We rent welding cells by the month to fabrication shops, whose crews work the robots hard and don't know them well.
We need a floor-standing six-axis robot arm for welding and handling, to run from the control cabinets that we already own.

1. 300 arms a year, at a middle price.
2. Payload 20 kg at the tool flange; anything else hung on the arm counts towards it. Reach 2,000 mm, from the vertical axis to the wrist centre.
3. The three large axes turn at 150°/s or more and the three wrist axes at 300°/s. The base turns at least 150° each way.
4. It returns to a taught point within 0.1 mm.
5. If power fails with the arm stretched out and loaded, it stays where it is.
6. Mechanical stops on the three large axes hold against the arm's own drives.
7. The foot fits in a 520 mm square on our skids. These have eight M20 studs, at ±204 by ±172 and ±172 by ±204 mm from the centre, and 12 mm dowels at (134, 220) and (−134, −220), x forward and y left.
8. It weighs 330 kg at most and hangs from one crane hook.
9. Tools mount to ISO 9409-1-50-4-M6.
10. The cabinet gives 200 V three-phase, 3 kVA averaged over a cycle, through two size 16B connectors.
11. IP54, 5 to 45 °C, among weld spatter.
12. It still knows its position after three months unplugged.
13. Any damaged cable can be changed on site with hand tools, without cutting or soldering, and with the arm left bolted down.

The maker is a machine builder that works with a jobbing foundry. It can't grind gear teeth, and it has little labour for finishing edges by hand.

# The design

**Twenty kilos at two metres**

The shoulder decides this arm. I put its axis 215 mm forward of the vertical axis and 450 mm up. From there the upper arm is 730 mm long, and the forearm runs 1,045 mm on an axis 155 mm above the elbow's. Stretched out, that gives 215 + 730 + √(155² + 1,045²) = 2,001 mm to the wrist centre. The flange lies 120 mm further on, so the payload alone asks 20 × 9.81 × 1.906 = 374 N m of the shoulder. With the links I estimate 1,045 N m.

A spring or gas balancer would take much of that away, but it adds pivots and a unit that has to be checked between hires. A 110E-class cycloidal reducer is rated at 1,078 N m, so it carries the load alone, at 97 % of its rating. That is too tight for estimated weights and stays open; a load whose centre lies well ahead of the flange must be lighter.

I also weigh driving the elbow through a parallel link, with its motor down at the shoulder. The motor weighs nearly 10 kg, so this would save about 70 N m. It would also add bearings and limit the elbow's swing. I put the motor on the elbow axis.

The upper arm stands on one side of the turret and elbow. A two-sided arm would twist less but needs a second bearing at each end, and it closes in the motors. The one-sided arm is therefore ductile iron, more than twice as stiff as aluminium in the same section. It is a closed box at the waist, with inner and outer walls down to 7 mm. Its weak places are the two open pockets at the hubs, so the sides there are solid. I estimate 130 MPa at the worst rim when J1 pushes at its peak, still to be measured and set against the fatigue strength there.

**Six drives**

All motors are bought servos with brakes and absolute encoders. Each joint's usable torque is the lower of the reducer's rating and the motor's through the gearing.

- J1: 1.8 kW, ratio 36.75 × 81/24 = 124, 850 N m rated and 2,450 peak. It carries no weight, only inertia. At an estimated 205 kg m² stretched out, the peak gives 12 rad/s², so full speed takes a third of a second.
- J2: 3 kW, ratio 81, 1,078 N m against 1,045.
- J3: 1.8 kW, ratio 121, 600 N m against about 420.
- J4: 400 W, ratio 87.5, 80 N m against about 25 with the wrist bent square.
- J5: 400 W, ratio 64, 51 N m against about 25.
- J6: 400 W, ratio 50, 33 N m, which holds 20 kg up to 33/196 = 0.17 m off its axis.

J1's reducer bearings carry everything above the base. They allow 3,920 N m of tilt, and J2 at its peak asks an estimated 3,300. J1's motor stands off centre so that the reducer's middle stays free for cables. Its 24-tooth pinion and 81-tooth wheel are case-hardened to 60 HRC. As the teeth can't be ground afterwards, they are thinned to give 0.2 mm of backlash, and only the bores and seats are ground last. That backlash costs 0.2/81/36.75 × 2,000 = 0.13 mm at full reach when J1 reverses. J4's gears carry less, so they are cut last in steel already tempered to 32 HRC.

For the wrist, the alternative is three motors behind the elbow and nested shafts through the forearm. That lightens the front, but it ends in bevel gears whose teeth this shop can't grind. I put J5's motor in the fork, with a toothed belt from 25 to 32 teeth, and J6's motor inside the wrist body. Together they cost the shoulder about 57 N m.

The forearm hangs on J4's bearings, with an estimated 310 N m at rest and up to 1,400 at the drives' peaks. A second crossed-roller bearing ahead of the reducer's own shares this. A shim ground to each measured pair keeps the two from straining each other. The forearm tube is 94 mm across with a 7 mm wall: 1,400 N m over 38,800 mm³ is 36 MPa, against some 60 that sand-cast A356-T6 bears in fatigue; the notches at the flanges are still to be worked out.

**Twelve cables through five joints**

Hirers snag hoses, so most of the cabling runs inside. It is three looms with connectors between them, so that one damaged cable doesn't condemn the rest. The base's loom climbs a tube of 55 mm bore through J1, where 1,000 mm of free length takes 170° of twist; the cables allow 360° a metre. The wrist's loom passes J4 and twists 185° over 630 mm, or 294° a metre. J6's pair coils three turns inside a hollow journal on the idle side of J5. The arm's loom shows round the shoulder and elbow, where it runs in spatter-proof sleeving. The short leads to the motors of J1 to J4 show too, as do the cables at the couplers in the turret's open top, and bare they would lie open to the spatter. They are wrapped in the same sleeving at assembly.

Two lithium cells on a board behind the connector plate keep the encoders counting.

**Castings, and few edges to file**

At 300 a year the links are sand castings. Welded boxes would need far more hand work. Base, turret and upper arm are ductile iron. Elbow, forearm, fork and wrist are A356, because their weight hangs on the shoulder. Sand asks for draft, 1.5° in most places, for 3 mm of stock on most machined faces, and for openings through which the cores are held and cleared. The large castings don't fit a tumbler, so the set-up that mills a flat also breaks its edges. About 140 mm of short edges on the elbow housing are still left to the hand. Small castings and most laser-cut plates that hands touch are tumbled. Hubs, journals and flanges are turned, with the seats that must run true cut in one chucking.

**Building and mending it**

The turret is lowered on to the base and J1's carrier is screwed up from below. Then come the J1 motor, the shoulder reducer, the upper arm, and the elbow built up on the bench. The wrist is also built and wired on the bench, and its cable tails pass through J4 as it is offered up. Covers and plates close last. Notches or pin holes across every joint give its zero.

Three M12 threads take swivel eyes, two on the deck and one on the shoulder. With J2 45° back and J3 at 45°, which stands the forearm upright, the centre of gravity should lie between them.

**Against the brief**

- Volume suits the processes; price is not costed.
- Payload: not shown yet at the flange face, with only 3 % in hand at J2, so the first arm's weights must confirm it, or the forearm must get lighter or J2's reducer larger. Reach: met, 2,001 mm.
- Speeds: met. J1 and J2 reach 220°/s, J3 170, J4 375, J5 465 and J6 755, all within the motors' speeds. The base turns ±170°.
- Return within 0.1 mm: missed at full reach if J1 arrives from either side, because its gears' backlash alone is 0.13 mm there. With points approached from one side, to be tested. Ground gears wouldn't cure the miss, as the reducer may itself lose an arc minute, or 2,000 × 0.00029 = 0.58 mm. Those of J2 and J3 may lose as much where the arm stands balanced over them, as its weight then doesn't take up their play. Programs must therefore bring all three axes to each taught point from the same side, and a card that goes out with each arm tells the hirers so. The buyer has yet to say whether that will do; otherwise all three reducers must give way to types with less play, and J1's gears to bought ones with ground teeth.
- Holding on power failure: met by calculation. J2's brake gives 30 × 81 = 2,430 N m against 1,045, and the other brakes also hold at least twice their loads.
- Stops: missed on J1 at full speed. Its pin takes 2,450/0.256 = 9.6 kN, the drive's full push, without folding, though it may keep a slight bend. The bumpers of J2 and J3 aren't shown to hold: the drives' peaks put 2,695/0.15 = 18 kN and 1,500/0.105 = 14 kN on one of 491 mm², or 37 and 29 MPa, which would crush its polyurethane. Larger ones, or steel stops behind them, must be worked out and tested. J1's pin can't stop the stretched arm at full speed, about 1,510 J. The controller and brake must slow it first, and a cell that relies on a limit of J1 needs its own stop. A stop that absorbs this energy and the drive's push must replace the pin and buffer; its size has to be worked out, and it may cost some of the 20° each way that J1 has to spare.
- Foot: met by the plate, 470 mm square, with 22 mm holes on the studs' pattern. Its reamed 12 mm holes sit on the dowels' places, but the general tolerance lets them stray 0.8 mm over 440, so they need a closer one. From 20 mm above the skid, the connector box and its sockets overhang the plate at the rear, to about 350 mm from the centre, and their plugs need room beyond that, which the buyer must confirm. The hand hole's cover overhangs it on the right, to 244 mm, which is still inside the square.
- Mass: not shown yet. The design figure is 280 kg and my tally of the links is 300, only 9 % under the limit, so the first arm gets weighed. One hook: in the lifting pose only, and open until the weights fix the centre of gravity and each eye's load.
- Tool face: met, with four M6 on 50 mm, a 31.5 mm H7 recess and a 6 mm pin hole. Connectors: both are size 16B, but whether the cabinets' pin layout, drives and encoder signals suit these motors is still to be asked.
- Supply: to be tested. Lifting the stretched load at full speed takes 1,045 × 3.84 = 4.0 kW for a moment, so only the average can stay under 3 kVA.
- IP54, temperature and spatter: to be tested.
- Position memory: met by calculation. 0.2 mA for 2,200 hours is 0.44 Ah, and one such cell holds about 2.
- Cable change: the arm's loom meets it. So does the wrist's, though the fork has to be unbolted from the forearm. The base's loom would miss if its clamp were reached only from underneath, as the robot would have to be hoisted. So the drum has a hand hole of 120 × 84 mm on its right, under a sheet cover with six screws. The clamp lies 69 mm inside it and the foot of J1's tube 238 mm, and 126 − 70 = 56 mm stay free over the bundle, which is room for a flat hand. By this layout the base's loom meets it too, but the first arm's must be changed once to prove it. The hole takes 120 mm of the drum's 1,414 mm round, and with that about 18 % of its stiffness in bending over 84 mm of height. At 3,300 N m this costs 0.002 mm at full reach.

The model that follows still has the old J1 stop, the small bumpers and the general tolerance on the dowel holes, which hold up its release. The sleeving on the short leads and at the couplers isn't drawn.

design.py (build123d, millimetres) builds the pieces and their assembly, and ends with product, the parts list, where each made piece names the folder of its shop programs. Part 1 of 5:

FILE: design.py
"""Six-axis welding robot arm: 20 kg payload, 2,000 mm reach."""

import math
from functools import cache
from typing import NamedTuple

from build123d import *


# ---------------------------------------------------------------- axes and pose
J2_X, J2_Z = 215, 450  # shoulder axis, forward of J1 and over the floor
ARM = 730  # J2 to J3
RISE = 155  # J3 to the forearm's axis
FORE = 1045  # J3 to the wrist centre, along the forearm
HAND = 120  # wrist centre to the flange face
LEAN, PITCH, DROOP = 46.5, 15.7, 78  # arm back from upright, forearm over level, hand down from the forearm
J2_RANGE, J3_RANGE = (-95, 155), (-83, 182)
OVERRUN, BUMPER = 1, (25, 10, 8, 10)  # degrees from the end of a range to its bumper; the bumper's diameter, height, thread and stud

# ---------------------------------------------------------------- shop sizes
DRAFT = 1.5  # sand castings
SLOPE = math.tan(math.radians(DRAFT))
STOCK = 3  # on cast faces that are machined
LEAD = 0.6  # lead-in chamfer of seats and spigots
PLAY = 0.04  # off the diameter of a pilot: the mean clearance of H7/h7
BREAK = 0.4  # off open cut edges; round the castings' flats it is cut but not drawn
TIGHT, SLIDING, SLOT_ROOM = 0.02, 0.03, 2  # interference of dowels, their play in the other piece, and their room along a slot
SHAFT_TIGHT = 0.01  # k5 under an inner ring
GASKET, THIN_GASKET, SQUEEZED = 1, 0.5, 0.8  # rubber sheets, and what is left of them under their screws
RUN = 0.05  # between the fixed and the turning part of a bought unit
POINT = math.tan(math.radians(20))  # 140 degree drill point
PITCHES = {3: 0.5, 4: 0.7, 5: 0.8, 6: 1, 8: 1.25, 10: 1.5, 12: 1.75}
TAP_DRILL = {3: 2.5, 4: 3.3, 5: 4.2, 6: 5, 8: 6.8, 10: 8.5, 12: 10.2}
CLEAR = {3: 3.4, 4: 4.5, 5: 5.5, 6: 6.6, 8: 9, 10: 11, 12: 13.5}
COUNTERBORE = {3: 6.5, 4: 8, 5: 10, 6: 11, 8: 15}
CAP_HEAD = {3: (5.5, 2.5), 4: (7, 3), 5: (8.5, 4), 6: (10, 5), 8: (13, 6), 10: (16, 8), 12: (18, 10)}  # ISO 4762: head, key
SUNK_HEAD = 2.24  # ISO 10642, times the thread


def up(z, x=0, y=0):
    return Plane((x, y, z), (1, 0, 0), (0, 0, 1))


def down(z, x=0, y=0):
    return Plane((x, y, z), (1, 0, 0), (0, 0, -1))


def near(y, x=0, z=0):
    return Plane((x, y, z), (1, 0, 0), (0, -1, 0))


def far(y, x=0, z=0):
    return Plane((x, y, z), (1, 0, 0), (0, 1, 0))


def front(x, y=0, z=0):
    return Plane((x, y, z), (0, 1, 0), (1, 0, 0))


def back(x, y=0, z=0):
    return Plane((x, y, z), (0, 1, 0), (-1, 0, 0))


def polar(r, angle):
    return r * math.cos(math.radians(angle)), r * math.sin(math.radians(angle))


def ring(count, circle, start=0):
    return [polar(circle / 2, start + 360 * k / count) for k in range(count)]


def corners(a, b):
    return [(a, b), (-a, b), (-a, -b), (a, -b)]


def outline(points):
    """A sketch through corners (x, y); a third number rounds that corner."""
    turning = sum(a[0] * b[1] - b[0] * a[1] for a, b in zip(points, [*points[1:], points[0]]))
    with BuildSketch() as sketch:
        Polygon(*[p[:2] for p in points[:: 1 if turning > 0 else -1]], align=None)
        for x, y, radius in (p for p in points if len(p) == 3):
            fillet(sketch.vertices().sort_by_distance((x, y, 0))[0], radius)
    return sketch.sketch


def turned(profile, on=Plane.XY):
    """A profile of (radius, height), revolved about the normal of a plane."""
    with BuildPart() as part:
        with BuildSketch(Plane(on.origin, on.x_dir, -on.y_dir)):
            add(outline(profile))
        revolve(axis=Axis(on.origin, on.z_dir))
    return part.part


def rod(d, z0, z1, on=Plane.XY, bore=0):
    return turned([(bore / 2, z0), (d / 2, z0), (d / 2, z1), (bore / 2, z1)], on)


def stump(d, height, on, edge=0):
    """A round cast boss with draft."""
    return turned([(0, 0), (d / 2, 0), (d / 2 - height * SLOPE, height, edge)[: 3 if edge else 2], (0, height)], on)


def prism(shape, on, height, draft=0):
    with BuildPart() as part:
        with BuildSketch(on):
            add(shape)
        extrude(amount=height, taper=draft)
    return part.part


def drafted(shape, on, over, under):
    """A cast body that is widest on its parting plane."""
    with BuildPart() as part:
        add([prism(shape, on, height, DRAFT) for height in (over, -under) if height])
    return part.part


def oblong(length, width, radius=0, x=0, y=0):
    with BuildSketch() as sketch:
        with Locations((x, y)):
            if radius == width / 2:
                SlotOverall(length, width)
            elif radius:
                RectangleRounded(length, width, radius)
            else:
                Rectangle(length, width)
    return sketch.sketch


def two_circles(ends):
    """Two circles on the sketch's y axis and the tangents between them."""
    (z0, r0), (z1, r1) = ends
    angle = math.degrees(math.asin((r0 - r1) / (z1 - z0)))
    (a, b), (c, d) = polar(r0, angle), polar(r1, angle)
    with BuildSketch() as sketch:
        with BuildLine():
            ThreePointArc((-a, z0 + b), (0, z0 - r0), (a, z0 + b))
            Line((a, z0 + b), (c, z1 + d))
            ThreePointArc((c, z1 + d), (0, z1 + r1), (-c, z1 + d))
            Line((-c, z1 + d), (-a, z0 + b))
        make_face()
    return sketch.sketch


def seams(part, *bodies):
    """The edges of a part that lie on the skins of all these bodies."""
    skins = [Shell(body.faces()) for body in bodies]
    return [e for e in part.edges() if all(skin.distance_to(e @ t) < 1e-3 for skin in skins for t in (0.3, 0.7))]


class Seat(NamedTuple):
    """A round machined face or bore: all metal goes from the floor up to height, within d and outside the island. With a lead-in it is a fit."""

    floor: Plane
    d: float
    height: float
    island: float = 0
    lead: float = 0

    def cut(self):
        r, i, h, c = self.d / 2, self.island / 2, self.height, self.lead
        if c and i:
            return [turned([(i, 0), (r, 0), (r, h), (i - c, h), (i, h - c)], self.floor)]
        if c:
            return [turned([(0, 0), (r, 0), (r, h - c), (r + c, h), (0, h)], self.floor)]
        return [rod(self.d, 0, h, self.floor, self.island)]


class Mouth(NamedTuple):
    """The lead-in chamfer of a bore that is cut from its other end."""

    face: Plane
    d: float
    lead: float = LEAD

    def cut(self):
        return [turned([(0, 0), (self.d / 2 + self.lead, 0), (self.d / 2, -self.lead), (0, -self.lead)], self.face)]


class Rim(NamedTuple):
    """The broken outer edge of a round face."""

    face: Plane
    d: float
    size: float = BREAK

    def cut(self):
        return [turned([(self.d / 2 - self.size - 1, 1), (self.d / 2 + 1, -self.size - 1), (self.d / 2 + 1, 1)], self.face)]


class LineBore(NamedTuple):
    """A roughed seat that the boring bar finishes through the seat opposite, so that both lie in line."""

    floor: Plane
    d: float
    height: float

    def cut(self):
        return [rod(self.d, 0, self.height, self.floor)]


class Pocket(NamedTuple):
    """A machined flat or recess, centred on the origin of its floor."""

    floor: Plane
    length: float
    width: float
    height: float
    radius: float = 0

    def cut(self):
        return [prism(oblong(self.length, self.width, self.radius), self.floor, self.height)]


class Groove(NamedTuple):
    """A slot as wide as its cutter, along the x axis of a face. Two of them in line mark the zero of an axis."""

    face: Plane
    length: float
    width: float = 3
    depth: float = 1

    def cut(self):
        return [prism(oblong(self.length, self.width, self.width / 2), self.face.offset(-self.depth), self.depth + 1)]


class Holes(NamedTuple):
    """Holes into a face: drilled, tapped, reamed or spot-faced; head is a counterbore (d, depth) or a countersink (d, 0)."""

    face: Plane
    at: list
    d: float
    depth: float
    kind: str = "drilled"
    through: bool = True
    head: tuple = ()

    def drilled(self):
        """Diameter and full depth of the drill."""
        if self.kind == "tapped":
            return TAP_DRILL[self.d], self.depth + (0 if self.through else 3 * PITCHES[self.d])
        if self.kind == "reamed":
            return round(self.d) - 0.2, self.depth + (0 if self.through else 1.5)
        return self.d, self.depth

    def broken(self):
        """For holes that stay open to the hand: with the edge of their mouths broken."""
        return self._replace(head=(self.d + 2 * BREAK, 0))

    def exits(self, wall):
        """The same for their far ends, beyond a wall."""
        return Holes(*from_behind(self.face.offset(-wall), self.at), self.drilled()[0], 2, head=self.broken().head)

    def cut(self):
        r, (core, deep) = self.d / 2, self.drilled()
        mouth = [(0, 0), (r, 0)]
        if self.head:
            wide, sunk = self.head[0] / 2, self.head[1]
            mouth = [(0, 0), (wide, 0), *([(wide, -sunk), (r, -sunk)] if sunk else [(r, r - wide)])]
        step = [(core / 2, -self.depth), (core / 2, -deep)] if deep > self.depth else []
        hole = turned([*mouth, (r, -self.depth), *step, (0, -deep - (0 if self.through else POINT * core / 2))])
        return [hole.moved(place) for place in self.places()]

    def places(self, under=0):
        return [self.face.location * Pos(x, y, -under) for x, y in self.at]

    def threads(self):
        return [{"male": False, "d": self.d, "pitch": PITCHES[self.d], "from": list(a.position), "to": list(b.position)} for a, b in zip(self.places(), self.places(self.depth))]


def turn_by(plane, angle):
    """The same plane with its x axis turned about the normal."""
    return Plane(plane.location * Rot(0, 0, angle))


def grease_way(plugs, wall):
    """The threads for the plugs, and the holes that go on through the wall."""
    thread = plugs.tapped()
    return [thread, Holes(thread.face.offset(-thread.drilled()[1]), plugs.at, TAP_DRILL[plugs.d], wall - thread.drilled()[1])]


def from_behind(face, at):
    return Plane(face.origin, face.x_dir, -face.z_dir), [(x, -y) for x, y in at]


class Bolts(NamedTuple):
    """A pattern of screws: the face under their heads, thread, length and grip."""

    seat: Plane
    at: list
    d: int
    length: float
    grip: float

    def clear(self, sunk=0):
        return Holes(self.seat.offset(sunk), self.at, CLEAR[self.d], self.grip + sunk, head=(COUNTERBORE[self.d], sunk) if sunk else ())

    def countersunk(self):
        return Holes(self.seat, self.at, CLEAR[self.d], self.grip, head=(SUNK_HEAD * self.d, 0))

    def tapped(self, through=0):
        depth = through or math.ceil(self.length - self.grip + 1.5 * PITCHES[self.d])
        return Holes(self.seat.offset(-self.grip), self.at, self.d, depth, "tapped", bool(through))

    def reverse(self):
        """The clearance holes, drilled from the side of the joint."""
        return Holes(*from_behind(self.seat.offset(-self.grip), self.at), CLEAR[self.d], self.grip)

    def seen_from(self, place):
        """The same screws in the frame of a piece that stands at place."""
        return self._replace(seat=Plane(place.inverse() * self.seat.location))

    def placed(self, place):
        return self._replace(seat=Plane(place * self.seat.location))

    def places(self, link=Location()):
        return [link * self.seat.location * Pos(x, y) for x, y in self.at]


class Dowel(NamedTuple):
    """A pin that clocks a joint: it is pressed into the piece under the plane, and the piece over it slides on."""

    joint: Plane
    at: tuple
    d: int
    length: int

    def tight(self):
        return Holes(self.joint, [self.at], self.d - TIGHT, self.length / 2, "reamed", False)

    def sliding(self):
        return Holes(*from_behind(self.joint, [self.at]), self.d + SLIDING, self.length / 2 + 0.5, "reamed", False)

    def slot(self):
        """It points at the pilot and is close only across, so that the pin clocks the joint without fighting the pilot."""
        width, depth = self.d + SLIDING, self.length / 2 + 1
        return Pocket(Plane(self.place() * down(self.length / 2 + depth).location), self.d + SLOT_ROOM, width, depth, width / 2)

    def seen_from(self, place):
        return self._replace(joint=Plane(place.inverse() * self.joint.location))

    def place(self, link=Location()):
        return link * self.joint.location * Pos(*self.at, -self.length / 2) * Rot(0, 0, math.degrees(math.atan2(*self.at[::-1])))


def machine(features):
    """Cuts these features from the part that is being built."""
    for feature in features:
        add(feature.cut(), mode=Mode.SUBTRACT)


# ---------------------------------------------------------------- bought drives
class Motor(NamedTuple):
    """AC servo motor; its flange face is z = 0, its shaft points to +z and its sockets to -y."""

    frame: float
    length: float
    cap: tuple  # encoder cap: diameter, length
    notch: float  # half the width of a flat side
    flange: float
    pilot: tuple  # diameter, height
    circle: float
    screw: tuple  # thread, length
    shaft: tuple  # diameter, length, thread in its end
    key: tuple  # width, height over the shaft, length
    boxes: tuple  # for power and encoder: z of the middle, length, width, height, plug diameter, socket height (0: the box is a flat plug)
    cord: float  # of the O-ring in its flange
    oil_seal: tuple  # bore, outside, width
    joints: tuple = ()  # z of the seams between its shields

    def bolts(self):
        return Bolts(down(-self.flange), ring(4, self.circle, 45), *self.screw, self.flange)

    def socket(self, k):
        z, _, _, height, _, socket = self.boxes[k]
        return near(-self.frame / 2 - (height + socket if socket else 0), 0, z)


LARGE = Motor(176, 188, (100, 24), 53, 18, (114.3, 3.2), 200, (12, 35), (35, 65, 8), (10, 3, 40), ((-105, 70, 76, 9, 32, 2), (-163, 46, 76, 9, 16, 2)), 3, (35, 50, 7))
MEDIUM = Motor(130, 146, (86, 44), 38, 12, (110, 5), 145, (8, 25), (22, 55, 8), (6, 2.5, 24), ((-107, 54, 52, 30, 32, 15), (-162, 26, 26, 12, 16, 7)), 3, (22, 35, 7))
SMALL = Motor(60, 114, (54, 10), 17.5, 8, (50, 3), 70, (5, 16), (14, 30, 5), (5, 2, 14), ((-59, 28, 18, 12, 0, 0), (-92, 24, 16, 11, 0, 0)), 2, (14, 24, 5), (-46, -76, -108))
KEY_END = 4  # from a shaft's end to its key
ROUND_PLUGS = {32: (39, 16, 28, 58), 16: (23, 12, 17, 40)}  # by insert: coupling nut (diameter, length), body diameter, length
FLAT_NOSE = 3  # cable grip at the side of a flat plug


class Cycloid(NamedTuple):
    """Two-stage cycloidal reducer; the seat of its flange is z = 0, and its output faces +z."""

    flange: tuple  # diameter, thickness
    pilot: tuple  # diameter, length behind the flange
    screws: tuple  # count, circle, thread, length
    carrier: tuple  # diameter, z of its face
    hole: float
    recess: tuple  # on the input side: diameter, depth
    bearing: float = 12  # width of a main bearing

    def bolts(self):
        count, circle, thread, length = self.screws
        return Bolts(up(self.flange[1]), ring(count, circle, 180 / count), thread, length, self.flange[1])


RV1 = Cycloid((250, 22), (199, 23), (14, 233, 10, 40), (160, 50), 70, (88, 18), 16)  # 120C class
RV2 = Cycloid((244, 16), (208, 25), (12, 228, 10, 35), (170, 42), 33, (55, 14))  # 110E class
RV2_PIN_HOLES = Holes(up(RV2.flange[1]), [polar(RV2.screws[1] / 2, angle) for angle in (60, 120, 240, 300)], 9, RV2.flange[1])
RV3 = Cycloid((183, 16), (150, 24), (16, 168, 8, 30), (120, 46), 25, (39, 12))  # 60N class
RATIO = {"J1": 36.75, "J2": 81, "J3": 121, "J4": 50, "J5": 50, "J6": 50}  # of the reducers alone
SPIGOT = 3  # how far a carrier stands in its seat

# ---------------------------------------------------------------- base
FOOT, FOOT_T, FOOT_R, FOOT_PART = 470, 24, 34, 20  # plate: side, thickness, corner, parting
FOOT_RELIEF, FOOT_GAP = 2, 164  # the plate stands on its corners
ANCHORS = corners(204, 172) + corners(172, 204)
ANCHOR_D, ANCHOR_BOSS, ANCHOR_Z = 22, 42, 28
DOWELS = [(-134, -220), (134, 220)]
ANCHOR_HOLES = Holes(down(0), [(x, -y) for x, y in ANCHORS], ANCHOR_D, ANCHOR_Z + 2)
DOWEL_HOLES = Holes(down(0), [(x, -y) for x, y in DOWELS], 12, FOOT_T + 1, "reamed")
LEVELLING_HOLES = Holes(down(0), corners(209, 209), 8, FOOT_T, "tapped")
DRUM_R, DRUM_TOP_R, DRUM_Z, DRUM_WALL = 231, 227, 256, 11
FLOOR_Z, FLOOR_T, PEDESTAL_Z, PEDESTAL_D, UNDER_Z = 150, 15, 155, 180, 130  # floor that carries the reducer
HATCH_D, HATCH_SEAT, HATCH_Z, HATCH_T = 390, 436, 7, 2  # opening in the underside
BOX_X, BOX_W, BOX_Z, BOX_WALL, BOX_R = -309, 196, 200, 8, 24
DOOR_Z, DOOR_W, DOOR_H, DOOR_T = 100, 188, 146, 4  # connector plate
DOOR_WINDOW = (152, 112)
SOCKET_AT, SOCKET_CUT, SOCKET_HOLES = (50, -50), (35, 86), corners(16, 51.5)  # size 16B bulkhead housings
BOARD, BOARD_R, BOARD_HOLES, STANDOFF = (56, 100, 1.6), 3, corners(23, 45), 10  # battery board
CELL_AT, CELL_PEGS = [(-11, 14), (11, 14)], [(6, -2.75), (-6, -49.25)]  # Keystone 2460 holders for AA cells: plus pin, and pegs from it
STOP_X, STOP_W, STOP_Z = -289, 44, 238  # rib that the stop pin meets at 171 degrees
RING_T, RING_D, RING_BORE = 6, 468, 428
TUBE_D, TUBE_BORE, TUBE_TOP, TUBE_FLANGE = 65, 55, 296, (90, 6)  # J1 cable tube
J1_CARRIER = Bolts(down(UNDER_Z), ring(9, 130, 10), 12, 45, PEDESTAL_Z - UNDER_Z)
J1_DOWEL = Dowel(down(PEDESTAL_Z), polar(65, -10), 8, 20)
FLOOR_HOLES = Holes(up(FLOOR_Z), ring(4, 340), 9, FLOOR_T + 1)  # they hold the casting on the mill, and are plugged
TUBE_BOLTS = Bolts(down(UNDER_Z - TUBE_FLANGE[1]), ring(4, 78), 5, 16, TUBE_FLANGE[1])
HATCH = down(HATCH_Z - SQUEEZED * GASKET)
HATCH_BOLTS = Bolts(HATCH.offset(HATCH_T), ring(12, 413, 15), 5, 10, HATCH_T + SQUEEZED * GASKET)
RING_BOLTS = Bolts(up(DRUM_Z + RING_T), ring(6, 2 * DRUM_TOP_R - DRUM_WALL), 5, 16, RING_T)
DOOR = back(BOX_X - SQUEEZED * GASKET, 0, DOOR_Z)
DOOR_BOLTS = Bolts(DOOR.offset(DOOR_T), corners(85, 65) + [(0, 65), (0, -65), (85, 0), (-85, 0)], 5, 12, DOOR_T + SQUEEZED * GASKET)
EARTH, EARTH_WASHER, EARTH_LUG = back(-235, 0, 134), 0.7, 1  # boss in the connector box
EARTH_BOLT = Bolts(EARTH.offset(EARTH_WASHER + EARTH_LUG), [(0, 0)], 6, 12, EARTH_WASHER + EARTH_LUG)
POWER_D, ENCODER_D, BOND_D = {"J1": 10.5, "J2": 14, "J3": 10.5, "J4": 6.5, "J5": 6.5, "J6": 6.5}, 5, 3  # torsion cables
BUNDLE_D, SLEEVING_D, WRIST_BUNDLE_D = 22, 25, 15  # the arm's eight cables and its earth lead, their sleeving, and the wrist's four
TUBE_CABLES = {  # places of each power and encoder cable in the J1 tube and its gland
    "J1": ((-7.1, 11), (-15, 4)), "J2": ((7.1, 9), (17.1, 2.8)), "J3": ((11.2, -5), (9.3, -14.6)),
    "J4": ((-6.3, -1.7), (-4.5, -13.9)), "J5": ((0.8, -6.3), (2.4, -15.3)), "J6": ((-14.1, -5), (-11.4, -12.9)),
}
LOOP_R, LOOP_Z, HARNESS_D = 195, 50, 40  # the harness circles the drum, where it takes up the turn of J1
HANGER, HANGER_STUD = down(100, 35, -polar(LOOP_R, 60)[1]), 12  # boss under the floor for the clamp at the loop's fixed end
HOSE_Z, FITTING = 95, (12, 14)  # grease outlet of J1: its hose, and the flats and length of the hose's fittings
J1_OUTLET = Bolts(down(UNDER_Z, 0, 62), [(0, 0)], 8, 8, 0)  # under the reducer
DRUM_OUTLET = Holes(far(DRUM_R - 1, 0, HOSE_Z), [(0, 0)], 8, 25, "tapped")
DRAINS = [Holes(Plane(Rot(0, 0, angle) * front(DRUM_R, 0, FLOOR_Z + 4.5).location), [(0, 0)], 8, 24) for angle in (70, 135)]
BASE_HOLE, BASE_HOLE_Y, BASE_HOLE_Z = (120, 84, 15), -238, 84  # hand hole beside the harness clamp; its seat stands clear of the foot's edge
BASE_COVER, BASE_COVER_AT = (152, 116, 8), near(BASE_HOLE_Y - SQUEEZED * GASKET, 0, BASE_HOLE_Z)
BASE_COVER_BOLTS = Bolts(BASE_COVER_AT.offset(HATCH_T), corners(68, 50) + [(0, 50), (0, -50)], 5, 10, HATCH_T + SQUEEZED * GASKET)
J1_ZERO_AT = polar(DRUM_TOP_R - DRUM_WALL / 2, 105)  # a 6 mm pin drops through the deck into the drum when J1 is at zero

# ---------------------------------------------------------------- turret
DECK_D, DECK_Z, DECK_T = 468, 275, 10
TURRET_PART = DECK_Z - 4
J1_SEAT = PEDESTAL_Z + RV1.carrier[1]
J1_REDUCER = down(J1_SEAT).location
PLINTH_R, PLINTH_Z, TOWER_Y, TOWER_WALL = 132, 294, 100, 11
TOWER_TOP = [(-140, 298), (-88, 345), (-3, 430), (128, 544)]  # sloping top of the side walls
GEAR_ROOF, HUB_D, HUB_Z = 262, 128, 292  # gear room and the boss over it
J1_MODULE, J1_TEETH, J1_GEAR_Z = 2, (24, 81), (241, 257)
J1_ANGLE, J1_PAD_Z, J1_PAD = 150, 325, 140
J1_OFFSET = J1_MODULE * sum(J1_TEETH) / 2
J1_MOTOR = Rot(0, 0, J1_ANGLE) * down(J1_PAD_Z, J1_OFFSET).location * Rot(0, 0, 180)
J1_AT = polar(J1_OFFSET, J1_ANGLE)
J1_PLUGS = Bolts(up(DECK_Z), [polar(75, 60), polar(75, -60)], 8, 10, 0)  # grease inlet and vent
GLAND_D, GLAND_Z, GLAND_BOSS = 90, (TUBE_TOP + 2, 315), 106  # it turns with the turret, and roofs the tube and its seal
INSERT_D, INSERT_LEDGE = 70, 3  # the gland's split insert lifts out past the J1 motor
LEDGE, LEDGE_SIZE = up(420, 14, -76), (28, 24, 14)  # inside the near wall, for the bracket on which the arm's harness plugs in
BRACKET_T, COUPLER_PITCH, COUPLER_D, PANEL_THREAD = 3, 24, (15, 12), (16, 1.5)  # M15 power and M12 encoder couplers
BRACKET_BOLTS = Bolts(LEDGE.offset(BRACKET_T), [(-7, 6), (7, 6)], 5, 10, BRACKET_T)
COUPLER_AT = {axis: [(COUPLER_PITCH * column - 21, -18 - COUPLER_PITCH * row) for row in (0, 1)] for column, axis in enumerate(("J6", "J4", "J5", "J3"))}
RECEPTACLE_L, COUPLER_PLUG_L = (22, 12), 40  # under the bracket and over it; the plug passes every port and bore on the arm
J1_BEARING, J1_SEAL = (85, 110, 13), (TUBE_D, 85, 10)  # 6817 and lip seal
HOUSING_R, J2_SEAT, J2_BACK = 129, -50, 35
J2_REDUCER = near(J2_SEAT, J2_X, J2_Z).location
J2_MOTOR = near(J2_BACK, J2_X, J2_Z).location
PYLON_X, TOP_PAD_Z = 196, 582
J2_INLET = Bolts(far(J2_BACK, J2_X, J2_Z), [(-96.5, 0)], 8, 10, 0)  # for grease, beside the motor
SCUPPER, SCUPPER_SIZE = far(0, 155, DECK_Z + 5), (24, 10, 3)  # it drains the space between the walls on to the deck
HOOD = [(-100, DECK_Z - 1), (-22, 327), (43, DECK_Z - 1)]  # cable hood on the deck: rear foot, ridge, front foot
HOOD_CREST, HOOD_BLEND = 322, 25  # its ridge has a narrow flat for the vice
HOOD_MOUTH, HOOD_MOUTH_D = down(DECK_Z - DECK_T, -16, -168), 50  # under the hood, for its core; plugged
HOOD_SLOPE = math.degrees(math.atan2(HOOD[1][1] - HOOD[2][1], HOOD[2][0] - HOOD[1][0]))
PORT1 = Plane(Pos((HOOD[1][0] + HOOD[2][0]) / 2, -172, (HOOD[1][1] + HOOD[2][1]) / 2) * Rot(0, HOOD_SLOPE, 0) * Pos(2, 0, 0))
PORT1_BORE, PORT1_WAY = 38, 31
PORT1_BOLTS = Bolts(PORT1.offset(4), ring(3, 52, 30), 3, 8, 4)
PORT1_TOP, PORT1_TAIL = 13, 21  # the upper half of the port's spigot stands on, and backs the guide
GUIDE = PORT1.location * Pos(0, 0, PORT1_TOP) * Rot(0, 0, -60)  # it turns the harness outward, so that its loop bows away from the arm in every pose
GUIDE_R, GUIDE_ANGLE, GUIDE_D, GUIDE_BORE = 40, 45, 29, 23
PIN_X, LUG_R, LUG_Z = 256, 35, (DECK_Z - DECK_T, 283)  # like the deck, the lug runs 3 over the drum ring
PIN_BOSS, PIN_SEAT_Z, PIN_SPIGOT = 38, 259, (26, 23)  # a boss under the lug deepens the socket
# A bent pin jams on the rib, and is replaced.
PIN_D, PIN_COLLAR, PIN_L, BUFFER_D = 19, (32, 3), 39, 32
NIPPLES, NIPPLE_SIDE, NIPPLE_Z = [(-188, -74), (-87, 187)], 28, 287
# Three M12 for swivel eyes stand round the centre of gravity: the two bosses and the top pad. The robot is lifted with J2 at -45 and J3 at 45 degrees.
DECK_LIFT, TOP_LIFT = Bolts(up(NIPPLE_Z), NIPPLES, 12, 16, 0), Bolts(up(TOP_PAD_Z, J2_X), [(0, -4)], 12, 16, 0)
EYE_SHANK = 18
DECK_PAD = (10, 16, 2, -225, -8)  # low pad at the deck's rear edge

# ---------------------------------------------------------------- upper arm: z runs from J2 to J3, x points forward
ARM_R2, ARM_R3, ARM_PART, ARM_WALL, ARM_EDGE = 123, 94, -125, 7, 4
ARM_WAIST = [(169, 81), (280, 68), (388, 61), (485, 60), (584, 66)]  # z, half width; the arm passes the deck at the end of its forward range
ARM_CROWN = [(-140, -154), (0, -159), (76, -167), (169, -186), (280, -198), (388, -199), (485, -190), (584, -167), (664, -145), (740, -134), (840, -131)]  # z, y
ARM_BACK = ((-140, -120), (840, -103))
ARM_HUB2, ARM_HUB3, ARM_DISC2, ARM_SKIRT = -148, -123, 111, -54
ARM_POCKET2, ARM_POCKET3 = ((0, 114), (172, 58)), ((574, 38), (ARM, 86))  # z and radius of each end
ARM_TUNNEL = [(280, 59), (388, 53), (455, 50)]  # z, half width; its side walls swell to the rims of the pockets
ARM_FLOOR = [(40, 20), (170, 14), (270, ARM_WALL), (470, ARM_WALL), (570, 15), (700, 17)]  # z, thickness of the inner wall, which alone closes the pockets
ARM_ROOF = [16, 16, 16, 16, 10, ARM_WALL, 13, 18, 18, 18, 18]  # thickness under each point of the crown: thickest at the pockets' rims
ARM_NOOK = 12  # radius at the pockets' ends, between hub and wall
J2_FACE = J2_SEAT - RV2.carrier[1]
CLUSTERS = [polar(r, 90 + 120 * k + a) for k in range(3) for r, a in ((70, -16), (70, 0), (70, 16), (50.5, 0))]
J2_CARRIER = Bolts(near(ARM_HUB2), CLUSTERS, 12, 75, J2_FACE - ARM_HUB2)
J2_DOWEL = Dowel(near(J2_FACE), polar(71, 119), 8, 20)
ARM_PADS = [(-108, -161), (258, -201), (513, -191), (816, -136)]  # z, y of the accessory pads
ARM_LABELS = [(290, -196.5), (481, -187)]
PLUG2, PLUG3_R, PLUG3_ANGLE = (47, 27), 41, 130  # grease outlets; that of J3 lies between two carrier screws
PLUG3 = Bolts(near(ARM_HUB3, 0, ARM), [polar(PLUG3_R, PLUG3_ANGLE)], 6, 10, 0)
CLAMP_PITCH, CLAMP_T, CLAMP_R, CLAMP_RISE, CLAMP_L, CLAMP_W = 42, 1.5, 13, 13, 54, 16  # saddle: radius inside, and the height of its centre
ARM_CLAMPS = [near(-156, 0, 206), near(-126, 0, 566)]
# A saddle on the J2 axis holds the harness off the hub's screws and rim
CLAMP_BLOCK = (CLAMP_L, 15, 30)
HUB_CLAMP = near(ARM_HUB2 - CLAMP_BLOCK[2])
HUB_CLAMP_BOLTS = Bolts(HUB_CLAMP.offset(CLAMP_T), [(CLAMP_PITCH / 2, 0), (-CLAMP_PITCH / 2, 0)], 5, 40, CLAMP_T + CLAMP_BLOCK[2])
ARM_EARTH = near(-136, 44, 150)  # boss in the lower pocket
ARM_EARTH_BOLT = EARTH_BOLT._replace(seat=ARM_EARTH.offset(EARTH_BOLT.grip))
J2_LUG_ANGLE, J2_LUG_R, J2_LUG_T, J2_BUMPER_Y = 19, 150, 30, -100  # a rib on the inner face, forward of the centre line
ANVIL_Y, ANVIL_W, ANVIL_T = -111, 28, 32  # its bumpers meet a shelf on the turret's wall and a rib on the deck
J3_LUG_R, J3_LUG_Y, J3_BUMPER_Y = 105, -68, -82  # on the skirt; its bumpers meet the ends of the elbow's brow

# ---------------------------------------------------------------- elbow: the origin is on J3, x runs along the forearm
ELBOW_R, ELBOW_NEAR, ELBOW_FAR = 98, -42, 50
J3_SEAT = ELBOW_NEAR + RV3.flange[1]
J3_FACE = J3_SEAT - RV3.carrier[1]
J3_REDUCER = near(J3_SEAT).location
J3_MOTOR = near(ELBOW_FAR).location
J3_CARRIER = Bolts(far(J3_SEAT + RV3.pilot[1]), ring(9, 84, 10), 10, 90, RV3.pilot[1] + RV3.carrier[1])
J3_DOWEL = Dowel(near(J3_FACE, 0, ARM), polar(42, -30), 8, 20)  # in the frame of the upper arm
J3_WALL = 25  # under the motor
J3_PLUGS = Bolts(far(ELBOW_FAR), [(77, 0), (-77, 0)], 8, 10, 0)  # grease inlet and vent
BARREL_R, BARREL_FRONT, BARREL_WALL = 90, 196, 7
RIB_Y, RIB_T = (ELBOW_NEAR + 1, 29), 9
RIB_EDGE = [(187, 78), (129, 24), (88, -42)]
BROW, BROW_ANGLES = [(95, -30), (98, -82), (116, -82, 3), (132, -30)], (26, 70)  # it guards the reducer, and its ends are the stops of J3: radius and y
ELBOW_PADS, ELBOW_PAD_Z = (50, 172), 245
PORT4 = near(-94, 139, RISE)
PORT4_BORE, PORT4_WAY, CHANNEL_Y, CHANNEL_H = 38, 28, -73, 36
CHANNEL = [(62, -62), (114, -62, 20), (146, -82), (146, -91), (119, -91), (105, -84, 20), (62, -84)]  # from the port round the J4 seat to the cable room: x, y
PORT4_BOLTS = Bolts(PORT4.offset(5), ring(3, 52), 3, 10, 5)
HAND_HOLE, HAND_HOLE_Y = (34, 68, 16), -30  # in the back of the barrel, for threading the harness
REAR_SEAT = back(0.5, 0, RISE)
REAR_COVER, REAR_COVER_R, REAR_COVER_H, REAR_COVER_EDGE, REAR_COVER_T = REAR_SEAT.offset(SQUEEZED * GASKET), 61, 108, -5, 2.5
REAR_COVER_BOLTS = Bolts(REAR_COVER.offset(REAR_COVER_T), [(x, side * y) for x, y in ((-13, 48), (-53, 14)) for side in (1, -1)], 4, 10, REAR_COVER_T + SQUEEZED * GASKET)
GROMMET_AT, GROMMET_D, GROMMET_BORE = (HAND_HOLE_Y, 15), 28, 19  # in that cover, for the cables of J3 and J4; their slim plugs pass its hole
GROMMET = REAR_COVER_BOLTS.seat.location * Pos(*GROMMET_AT)
ELBOW_CLAMP = Plane((118, -6, 6), (0, 0, 1), (1, 0, 0))  # for the user's hoses to the torch
TIE_PAD = front(107, -6, -30)
J4_D, J4_ROOM, J4_CASE_T, J4_OUTPUT_D, SHIM_T = 142, 114, 22, 110, 1.5
J4_SUPPORT, J4_RACE_D, J4_SUPPORT_X = (88, J4_D, 24.4), 113, 185  # a crossed-roller bearing ahead of the reducer's own shares the forearm's moment
J4_SEAT = J4_SUPPORT_X - J4_SUPPORT[2] - J4_CASE_T
BULKHEAD, PINION_WAY = (J4_SEAT - 62, J4_SEAT - 50), (44, 56)  # the pinion runs in a tunnel, shut off from the cables: bore, outside
J4_MODULE, J4_TEETH, J4_GEAR_X = 1, (32, 56), (J4_SEAT - 44, J4_SEAT - 32)
J4_OFFSET = J4_MODULE * sum(J4_TEETH) / 2
J4_PAD_X = -44
J4_MOTOR = front(J4_PAD_X, J4_OFFSET, RISE).location
J4_REDUCER = front(J4_SEAT, 0, RISE).location
J4_BOLTS = Bolts(up(40), ring(12, 128, 15), 6, 50, 40)  # through the outer ring and the reducer's case
J4_PLUGS = Bolts(far(80, J4_SEAT - 38, RISE), [(0, 30), (0, -30)], 8, 10, 0)  # grease in and out
J4_BEARING, J4_SEAL, SLEEVE_SEAL = (25, 37, 7), (130, 150, 10), (28, 40, 6)  # 6805, which runs in the grease, and lip seals
# The wrist's harness plugs in behind the hand hole, on an angle that is screwed to the bulkhead
ANGLE, ANGLE_T, ANGLE_SIZE = back(BULKHEAD[0], -38, RISE + 13), 1.5, (48, 16, 34)  # outer corner; web, foot, width
ANGLE_BOLTS = Bolts(ANGLE.offset(ANGLE_T), [(9, 10), (9, -10)], 4, 10, ANGLE_T)
WRIST_COUPLER_AT = {"J5": ((54, RISE + 2), (54, RISE + 15)), "J6": ((38, RISE + 2), (38, RISE + 15))}  # power and encoder: x, z
WRIST_COUPLER, WRIST_COUPLER_L = ((10, 8), (13, 8)), (10, 5, 8)  # their sections; the receptacle behind and before the web, and the plug beyond it

# ---------------------------------------------------------------- forearm: the origin is on J4, over J3
TUBE_R, TUBE_WALL, FLANGE_R, FLANGE_T = 47, 6, 69, 10
REAR_X, MID_X, FOREARM_PILOT = 198, 503, 86
REAR_BOLTS = Bolts(front(REAR_X + FLANGE_T), ring(12, 116), 6, 20, FLANGE_T)
MID_BOLTS = REAR_BOLTS._replace(seat=front(MID_X + FLANGE_T))
REAR_DOWEL, MID_DOWEL = [Dowel(front(x), polar(58, 9), 4, 10) for x in (REAR_X, MID_X)]
FORK_BUSH = front(705)  # it holds the wrist's cables against the twist of J4, and leaves the J5 leads slack enough to draw that motor out
FORK_PADS, FORK_PAD_Z = (590, 661), 53
FORK_R, FORK_REAR, FORK_Y, CHEEK_Y, THROAT_X = 65, 900, 70, 50, 934
FLARE = [(772, TUBE_R, TUBE_R, 2), (835, 62, 57, 3), (FORK_REAR, 68, 64, 7)]  # x, half width, half height, fullness
FORK_MID = (FORK_REAR + FORE) / 2
COVER_GAP, COVER_H, COVER_RIM, COVER_TOP_R, COVER_IN_R, COVER_WALL = SQUEEZED * THIN_GASKET, 28, 6, 45, 54, 4
COVER_HALF = (FORE - FORK_REAR) / 2
COVER_AT = corners(COVER_HALF + polar(60, 45)[0], polar(60, 45)[1]) + [(0, 60), (0, -60)]
COVER_BOLTS = Bolts(up(COVER_RIM), COVER_AT, 4, 16, COVER_RIM + COVER_GAP)
COVERS = [near(-FORK_Y - COVER_GAP, FORK_MID).location, far(FORK_Y + COVER_GAP, FORK_MID).location]
J5_SEAT, J5_PILOT, J5_FACE = -62, 86, -44
J5_REDUCER = far(J5_SEAT, FORE).location
J5_BOLTS = Bolts(down(-8), ring(12, 96, 15), 4, 20, 8)
BELT_PITCH, BELT_TEETH, PULLEY_TEETH, BELT_W, PULLEY_Y = 5, 90, (25, 32), 9, -77
BELT_SPAN = BELT_PITCH * (BELT_TEETH - sum(PULLEY_TEETH) / 2) / 2
BELT_CENTRES = BELT_SPAN - (BELT_PITCH * (PULLEY_TEETH[1] - PULLEY_TEETH[0]) / math.pi) ** 2 / (8 * BELT_SPAN)
J5_MOTOR_X, PLATE_T, PLATE_FRONT = FORE - BELT_CENTRES, 6, 936
J5_MOTOR = Plane((J5_MOTOR_X, J5_SEAT, 0), (0, 0, -1), (0, -1, 0)).location
PLATE_BOLTS = Bolts(near(J5_SEAT - PLATE_T - 1, J5_MOTOR_X + 16), corners(18, 42), 5, 16, PLATE_T + 1)
JACK_X = PLATE_FRONT + 12
JACK_BOLTS = Bolts(near(J5_SEAT - 10, JACK_X), [(0, 11), (0, -11)], 4, 20, 10)
IDLE_BEARING, IDLE_SEAL, IDLE_LIP = (75, 95, 10), (80, 95, 5), 53  # 6815 and lip seal
COIL_R, COIL_PITCH = (27.5, 21.7), (12, 24)  # the cables of J6 coil in the journal and through its flange; the wide turns wind and unwind with J5
CLIP_SIZE = (10, 1, 12)  # it holds the coil's fixed end: width, band, from screw to loop
CLIP_AT = far(FORK_Y, 965, -COIL_R[0] - CLIP_SIZE[2])
CLIP_BOLT = Bolts(CLIP_AT.offset(CLIP_SIZE[1]), [(0, 0)], 4, 10, CLIP_SIZE[1])
MARK = front(FORE + FORK_R + 3, 61)
MARK_BOLTS = Bolts(MARK.offset(4), [(0, 7), (0, -7)], 4, 10, 4)

# ---------------------------------------------------------------- wrist: the origin is the wrist centre, x runs along J6
WRIST_TOP, WRIST_END, WRIST_Y, WRIST_Z, BOSS_Y, BOSS_D = -69, 70, 38, 49, 46, 92
WRIST_ROOM = (31.5, 42)  # half width and height
WRIST_CAP = (17, 3, 14, 4)  # the rounded back: length, step, corner and edge
LID_X, LID_L, LID_W, LID_T, LID_SUNK = 5, 92, 46, 2.5, 3
LID_WINDOW = (80, 26)
LID = up(WRIST_Z - LID_SUNK, LID_X)
LID_BOLTS = Bolts(LID.offset(LID_T + COVER_GAP), corners(36, 18), 3, 8, LID_T + COVER_GAP)
J5_OUTPUT_D, JOURNAL_PILOT = 67, 54
J5_OUTPUT = Bolts(far(J5_FACE + 6), ring(8, 42, 22.5), 6, 16, 6)
JOURNAL = far(BOSS_Y).location
JOURNAL_BOLTS = Bolts(far(BOSS_Y + 5), [polar(31, angle) for angle in (-15, 50, 130, 195)], 4, 14, 5)
ADAPTER_D, ADAPTER_T, J6_FLANGE_T = 92, 9, 6
J6_MOTOR = Plane((WRIST_END, 0, 0), (0, -1, 0), (1, 0, 0)).location
J6_REDUCER = front(WRIST_END + ADAPTER_T).location
J6_AT = ring(8, 82, 22.5)
J6_LONG = Bolts(front(WRIST_END + ADAPTER_T + J6_FLANGE_T), [p for p in J6_AT if abs(p[1]) > abs(p[0])], 4, 25, ADAPTER_T + J6_FLANGE_T)
J6_SHORT = Bolts(J6_LONG.seat, [p for p in J6_AT if p not in J6_LONG.at], 4, 12, J6_FLANGE_T)
TOOL_D, TOOL_T, TOOL_CIRCLE, TOOL_RECESS, J6_OUTPUT_D = 63, 12, 50, 31.5, 57  # ISO 9409-1-50-4-M6
TOOL_DOWEL = Dowel(front(HAND - TOOL_T + 2), (21, 0), 4, 10)
TOOL_BOLTS = Bolts(front(HAND - 4.5), ring(8, 42, 22.5), 4, 12, 5.5)

# ---------------------------------------------------------------- frames of the links
UPPER = Pos(J2_X, 0, J2_Z) * Rot(0, -LEAN, 0)
ELBOW = UPPER * Pos(0, 0, ARM) * Rot(0, LEAN - PITCH, 0)
FOREARM = ELBOW * Pos(0, 0, RISE)
WRIST = FOREARM * Pos(FORE, 0, 0) * Rot(0, DROOP, 0)


def clamp_bolts(on):
    return Bolts(on.offset(CLAMP_T), [(CLAMP_PITCH / 2, 0), (-CLAMP_PITCH / 2, 0)], 5, 10, CLAMP_T)


def cable_d(axis, k):
    """Of a motor's power (0) or encoder (1) cable."""
    return ENCODER_D if k else POWER_D[axis]


def lug_face(lug, across, r, y, way):
    """A drafted side of a lug that points along z, with its bumper's place as the origin."""
    return Plane(lug * Plane((across, y, r), (0, 0, 1), (way, SLOPE, 0)).location)


# The lug of J2 has parallel sides; each side of the lug of J3 lies a bumper's height behind the brow's end.
J2_LUG = Rot(0, J2_LUG_ANGLE, 0)
J2_ANVILS = [Pos(J2_X, 0, J2_Z) * Rot(0, limit + way * OVERRUN, 0) * J2_LUG * Pos(way * (J2_LUG_T / 2 + BUMPER[1]), J2_BUMPER_Y, J2_LUG_R) for limit, way in zip(J2_RANGE, (-1, 1))]
J3_ENDS = [Pos(0, 0, ARM) * Rot(0, 90 - limit - way * OVERRUN - brow, 0) for limit, brow, way in zip(J3_RANGE, BROW_ANGLES, (-1, 1))]
BUMPER_SEATS = [
    *[lug_face(J2_LUG, way * J2_LUG_T / 2, J2_LUG_R, J2_BUMPER_Y, way) for way in (-1, 1)],
    *[lug_face(end, -way * BUMPER[1], J3_LUG_R, J3_BUMPER_Y, way) for end, way in zip(J3_ENDS, (-1, 1))],
]

# ================================================================ castings
# Each has an outside with its machining stock, a room that a core forms, and the features that the mill cuts, set-up by set-up.
@cache
def base_outside():
    plate = oblong(FOOT, FOOT, FOOT_R)
    with BuildPart() as part:
        add(drafted(plate, up(FOOT_PART), FOOT_T - FOOT_PART, FOOT_PART + STOCK))
        fillet(part.edges().group_by(Axis.Z)[-1], 3)
        for way in ((2 * FOOT, FOOT_GAP), (FOOT_GAP, 2 * FOOT)):
            add(prism(oblong(*way), up(-STOCK), STOCK + FOOT_RELIEF, 10), mode=Mode.SUBTRACT)
        top, inner = DRUM_Z + STOCK, DRUM_TOP_R - DRUM_WALL
        add(turned([(0, FOOT_PART), (DRUM_R + 1, FOOT_PART), (DRUM_R + 1, FOOT_T + 5, 2), (DRUM_R - 0.2, FOOT_T + 8), (DRUM_TOP_R, top), (inner, top), (inner - 2, FLOOR_Z, 8),
                    (PEDESTAL_D / 2 + 1, FLOOR_Z, 4), (PEDESTAL_D / 2, PEDESTAL_Z + SPIGOT + STOCK), (0, PEDESTAL_Z + SPIGOT + STOCK)]))
        boss = ANCHOR_BOSS / 2  # its spot face runs out on a cast bevel
        for x, y in ANCHORS:
            add(turned([(0, FOOT_PART), (boss, FOOT_PART), (boss - 0.2, ANCHOR_Z - 2 * BREAK), (boss - 3, ANCHOR_Z + 2), (0, ANCHOR_Z + 2)], up(0, x, y)))
        rear = BOX_X - STOCK - 3
        box = prism(oblong(-200 - rear, BOX_W + 4, 0, (rear - 200) / 2), up(FOOT_PART), BOX_Z - FOOT_PART, 1.1)
        box = box.fillet(BOX_R, [box.edges().group_by(Axis.Z)[-1].sort_by(Axis.X)[0]])
        box = box.fillet(5, [e for e in box.edges() if abs(e.center().Y) > 1 and e.center().Z > FOOT_PART + 1 and e.center().X < -210])
        bevel = [(BOX_X + x, BOX_W / 2 + 1 + x) for x in (-10, 130)]  # on which the connector face runs out
        add(box & prism(outline([*[(x, -y) for x, y in bevel], *bevel[::-1]]), up(FOOT_PART), BOX_Z, 1.1))
        rib = prism(oblong(-220 - STOP_X, STOP_W + 2, 5, (STOP_X - 220) / 2), up(BOX_Z - 6), STOP_Z - BOX_Z + 6, DRAFT)
        add(rib.fillet(3, rib.edges().group_by(Axis.Z)[-1]))
        add(prism(oblong(162, 44, 6, 0, BASE_HOLE_Y + 16), up(FOOT_PART), 126, DRAFT))  # pad round the hand hole
    return part.part


@cache
def base_room():
    ceiling, inner = FLOOR_Z - FLOOR_T, DRUM_R - DRUM_WALL
    with BuildPart() as part:
        add(turned([(0, -2 * STOCK), (HATCH_D / 2, -2 * STOCK), (HATCH_D / 2, FOOT_T, 4), (inner, FOOT_T, 6), (inner - 3, ceiling, 8), (84, ceiling, 4), (82, UNDER_Z - STOCK),
                    (TUBE_D / 2 - STOCK, UNDER_Z - STOCK), (TUBE_D / 2 - STOCK, PEDESTAL_Z + 10), (0, PEDESTAL_Z + 10)]))
        for angle in range(45, 360, 90):
            rib = outline([(80, ceiling + 1), (80, UNDER_Z + 1), (inner + 1, 70), (inner + 1, ceiling + 1)])
            add(prism(rib, Plane(Rot(0, 0, angle) * near(6).location), 12), mode=Mode.SUBTRACT)
        add(rod(24, -40, 0, HANGER), mode=Mode.SUBTRACT)
        add(rod(24, -DRUM_OUTLET.depth, 0, DRUM_OUTLET.face), mode=Mode.SUBTRACT)
        add(prism(oblong(130, 80, 15), back(-205, 0, 80), 45))
        add(prism(oblong(*BASE_HOLE), near(-205, 0, BASE_HOLE_Z), 45))
        with BuildPart():  # the hollow of the connector box, outside the drum
            add(prism(oblong(BOX_W - 2 * BOX_WALL - 4, BOX_Z - FOOT_PART - 2 * BOX_WALL - 4, 8), back(-200, 0, (BOX_Z + FOOT_PART) / 2 - 2), -200 - BOX_X - 14))
            add(rod(2 * DRUM_R, 0, BOX_Z), mode=Mode.SUBTRACT)
            add(rod(20, -10, 0, EARTH), mode=Mode.SUBTRACT)
        add(prism(oblong(*DOOR_WINDOW, 10), back(BOX_X + 20, 0, DOOR_Z), 35))
    return part.part


BASE_CUTS = {
    "drilled": [FLOOR_HOLES],
    "underside": [
        *[Pocket(down(0, x, y), 170, 170, STOCK) for x, y in corners(160, 160)],
        Seat(down(HATCH_Z), HATCH_SEAT, HATCH_Z + STOCK),
        Seat(down(UNDER_Z), 156, STOCK),
        Mouth(down(UNDER_Z), TUBE_D, 1),
        J1_CARRIER.clear(),
        TUBE_BOLTS.tapped(),
        *grease_way(J1_OUTLET, PEDESTAL_Z + SPIGOT + STOCK - UNDER_Z),
        Holes(HANGER, [(0, 0)], 8, HANGER_STUD + 3, "tapped", False),
        HATCH_BOLTS.tapped(),
        ANCHOR_HOLES,
        DOWEL_HOLES,
        LEVELLING_HOLES,
    ],
    "top": [
        Seat(up(DRUM_Z), 2 * DRUM_TOP_R + 4, STOCK),
        Seat(up(PEDESTAL_Z + SPIGOT), PEDESTAL_D + 4, STOCK),
        Seat(up(PEDESTAL_Z), RV1.carrier[0], SPIGOT, lead=LEAD),
        Seat(up(UNDER_Z - 1), TUBE_D, PEDESTAL_Z - UNDER_Z + 1, lead=LEAD),
        Holes(up(ANCHOR_Z + STOCK), ANCHORS, ANCHOR_BOSS + 2, STOCK, "spot-faced"),
        RING_BOLTS.tapped(),
        Holes(up(DRUM_Z), [J1_ZERO_AT], 6, 10, "reamed", False),
        J1_DOWEL.slot(),
        Pocket(back(BOX_X, 0, 110), 230, 210, 10),
        Pocket(near(BASE_HOLE_Y, 0, BASE_HOLE_Z), 172, 136, 10),
    ],
    "rear": [DOOR_BOLTS.tapped(), EARTH_BOLT.tapped(), DRUM_OUTLET, *DRAINS, BASE_COVER_BOLTS.tapped()],
    "mouths": [ANCHOR_HOLES.exits(ANCHOR_Z), DOWEL_HOLES.exits(FOOT_T), LEVELLING_HOLES.exits(FOOT_T)],
}


def make_base():
    with BuildPart() as part:
        add(base_outside())
        add(base_room(), mode=Mode.SUBTRACT)
        for features in BASE_CUTS.values():
            machine(features)
    return part.part


def tower_plan(inset):
    """The turret's walls from above: a round back, flat sides, and shoulders that close in to the pylon."""
    y, r = TOWER_Y + 1 - inset, PLINTH_R - inset
    x, neck, sides = -math.sqrt(r * r - y * y), 44 - 0.45 * inset, (J2_SEAT + 3 + inset, J2_BACK - 3 - inset)
    with BuildSketch() as plan:
        with BuildLine():
            Polyline((x, -y), (neck, -y), (neck + 42, sides[0]), (PYLON_X - inset, sides[0]), (PYLON_X - inset, sides[1]), (neck + 42, sides[1]), (neck, y), (x, y))
            ThreePointArc((x, y), (-r, 0), (x, -y))
        make_face()
        fillet(plan.vertices(), 12)
    return plan.sketch


@cache
def turret_housing():
    return turned([(0, J2_SEAT - STOCK), (HOUSING_R, J2_SEAT - STOCK, 6), (HOUSING_R, J2_BACK + STOCK, 6), (0, J2_BACK + STOCK)], far(0, J2_X, J2_Z))


@cache
def turret_hood():
    (x, z), low = HOOD[1], DECK_Z - 1
    slope = lambda foot, height: foot + (x - foot) * (height - low) / (z - low)
    (rear, _), _, (ahead, _) = HOOD
    with BuildPart() as part:
        add(prism(outline([HOOD[0], *[(slope(foot, HOOD_CREST), HOOD_CREST, 5) for foot in (rear, ahead)], HOOD[2]]), near(-TOWER_Y + 6), DECK_D / 2))
        add(turned([(0, low), (DECK_D / 2 - 3, low), (DECK_D / 2 - 16, z), (0, z)]), mode=Mode.INTERSECT)
        fillet([e for e in part.faces().filter_by(GeomType.CONE).edges() if e.center().Z > DECK_Z], 3)
        for foot, out in ((rear, -12), (ahead, 12)):  # its slopes blend into the deck
            with BuildPart():
                blend = [(foot + out, low), (foot + out, DECK_Z), (slope(foot, DECK_Z), DECK_Z, HOOD_BLEND), (slope(foot, DECK_Z + 7), DECK_Z + 7), (slope(foot, DECK_Z + 7), low)]
                add(prism(outline(blend), near(-TOWER_Y + 6), DECK_D / 2))
                add(stump(DECK_D - 16, 10, up(low)), mode=Mode.INTERSECT)
    return part.part


@cache
def turret_deck():
    under, r = DECK_Z - DECK_T, DECK_D / 2
    return turned([(0, J1_SEAT - STOCK), (127, J1_SEAT - STOCK), (129, under, 6), (r, under, 1), (r, DECK_Z, 3), (PLINTH_R + 2, DECK_Z, 7), (PLINTH_R + 1, PLINTH_Z, 4), (0, PLINTH_Z)])


def turret_anvils():
    """The rear and the forward stop of J2."""
    long, tilt, at = J2_SEAT + 20 - ANVIL_Y, 180 - J2_RANGE[1] - OVERRUN - J2_LUG_ANGLE, J2_ANVILS[1].position
    shelf = prism(oblong(long, ANVIL_W, 4, ANVIL_Y + long / 2 - J2_BUMPER_Y), Plane(J2_ANVILS[0] * front(0).location), -ANVIL_T)
    foot = at.X + (at.Z - DECK_Z + 1) * math.tan(math.radians(tilt))
    return [shelf, prism(oblong(ANVIL_T + 4, long, 4, foot - ANVIL_T / 2 - 2, ANVIL_Y + long / 2), up(DECK_Z - 1), at.Z + ANVIL_W / 2 - DECK_Z, tilt)]


@cache
def turret_outside():
    tower = prism(tower_plan(0), up(DECK_Z - 1), 280, 1)
    with BuildPart() as part:
        add([turret_deck(), tower])
        fillet(seams(part.part, turret_deck(), tower), 6)
        add(prism(outline([TOWER_TOP[0], (*TOWER_TOP[1], 60), *TOWER_TOP[2:], (J2_X, J2_Z), (J2_X, 600), (TOWER_TOP[0][0], 600)]), near(120), 240), mode=Mode.SUBTRACT)
        add(prism(oblong(J1_PAD + 8, J1_PAD + 108, 8, 0, -50), Plane(Rot(0, 0, J1_ANGLE) * up(J1_PAD_Z - 4, J1_OFFSET).location), 300, -1), mode=Mode.SUBTRACT)
        add(stump(84, DECK_Z - DECK_T - 225, down(DECK_Z - DECK_T + 1, *J1_AT), 6))
        add(turret_hood())
        add(turret_housing())
        add(turret_anvils())
        add(prism(oblong(38, 80, 5, J2_X, (J2_SEAT + J2_BACK) / 2), up(TOP_PAD_Z - 12), 14, DRAFT))
        lug = drafted(two_circles(((PYLON_X - 20, 46), (PIN_X, LUG_R))), Plane((0, 0, TURRET_PART), (0, -1, 0), (0, 0, 1)), LUG_Z[1] - TURRET_PART, TURRET_PART - LUG_Z[0])
        add(lug.fillet(3, lug.edges().group_by(Axis.Z)[-1]))
        add(stump(PIN_BOSS, LUG_Z[0] + 3 - PIN_SEAT_Z, down(LUG_Z[0] + 1, PIN_X)))
        for at in NIPPLES:
            add(prism(oblong(NIPPLE_SIDE, NIPPLE_SIDE, 3, *at), up(DECK_Z - 1), NIPPLE_Z + 3 - DECK_Z, DRAFT))
        add(prism(oblong(*DECK_PAD), up(DECK_Z - 1), 4, 10))
        add(turret_pad())
    return part.part


@cache
def turret_pad():
    return prism(oblong(J1_PAD + 3, J1_PAD + 3, 14), Plane(Rot(0, 0, J1_ANGLE) * up(DECK_Z - 1, J1_OFFSET).location), J1_PAD_Z + STOCK + 1 - DECK_Z, DRAFT)


@cache
def turret_well():
    """The space between the walls, the hollow of the pylon and the passage through the hood."""
    with BuildPart() as part:
        add(prism(tower_plan(TOWER_WALL + 4), up(DECK_Z), 285, -0.01))
        add(prism(outline([(HOOD[0][0] + 18, DECK_Z + 1, 2), (HOOD[1][0], HOOD[1][1] - 10, 8), (HOOD[2][0] - 16, DECK_Z + 1, 2)]), near(-70), 130))
        add(rod(HOOD_MOUTH_D, -DECK_T - 8, 2, HOOD_MOUTH))
        add(prism(oblong(*SCUPPER_SIZE), SCUPPER, 48))
        add(rod(PORT1_BORE, -18, 3, PORT1))
        add(rod(2 * HOUSING_R + 3, -100, 100, far(0, J2_X, J2_Z)), mode=Mode.SUBTRACT)
        for d, top in ((HUB_D, HUB_Z), (GLAND_BOSS, GLAND_Z[1])):
            add(stump(d, top - DECK_Z + 1, up(DECK_Z - 1), 3), mode=Mode.SUBTRACT)
        add(turret_pad(), mode=Mode.SUBTRACT)
        add(prism(oblong(*LEDGE_SIZE[:2], 4), LEDGE, -LEDGE_SIZE[2]), mode=Mode.SUBTRACT)
    return part.part


@cache
def turret_gear_room():
    wide, seat = RV1.pilot[0] / 2 - STOCK, J1_BEARING[1] / 2 - STOCK
    with BuildPart() as part:
        add(turned([(0, J1_SEAT - 10), (wide, J1_SEAT - 10), (wide, GEAR_ROOF, 4), (seat, GEAR_ROOF), (seat, GEAR_ROOF + 10), (33, GEAR_ROOF + 10), (33, HUB_Z - 6), (39, HUB_Z), (39, GLAND_Z[1] + 7), (0, GLAND_Z[1] + 7)]))
        add(turned([(0, 236), (31, 236, 3), (31, 272), (49, 290, 6), (49, J1_PAD_Z + 10), (0, J1_PAD_Z + 10)], up(0, *J1_AT)))
    return part.part


@cache
def turret_j2_room():
    wide, narrow = RV2.pilot[0] / 2 - STOCK, LARGE.pilot[0] / 2 - STOCK
    return turned([(0, J2_SEAT - 10), (wide, J2_SEAT - 10), (wide, 5, 8), (narrow, 5), (narrow, J2_BACK + 10), (0, J2_BACK + 10)], far(0, J2_X, J2_Z))


DECK_HOLES = Holes(up(DECK_Z), [polar(211, angle) for angle in (45, 90, 125, 180)], 6, DECK_T, "tapped").broken()  # for a wire feeder's bracket
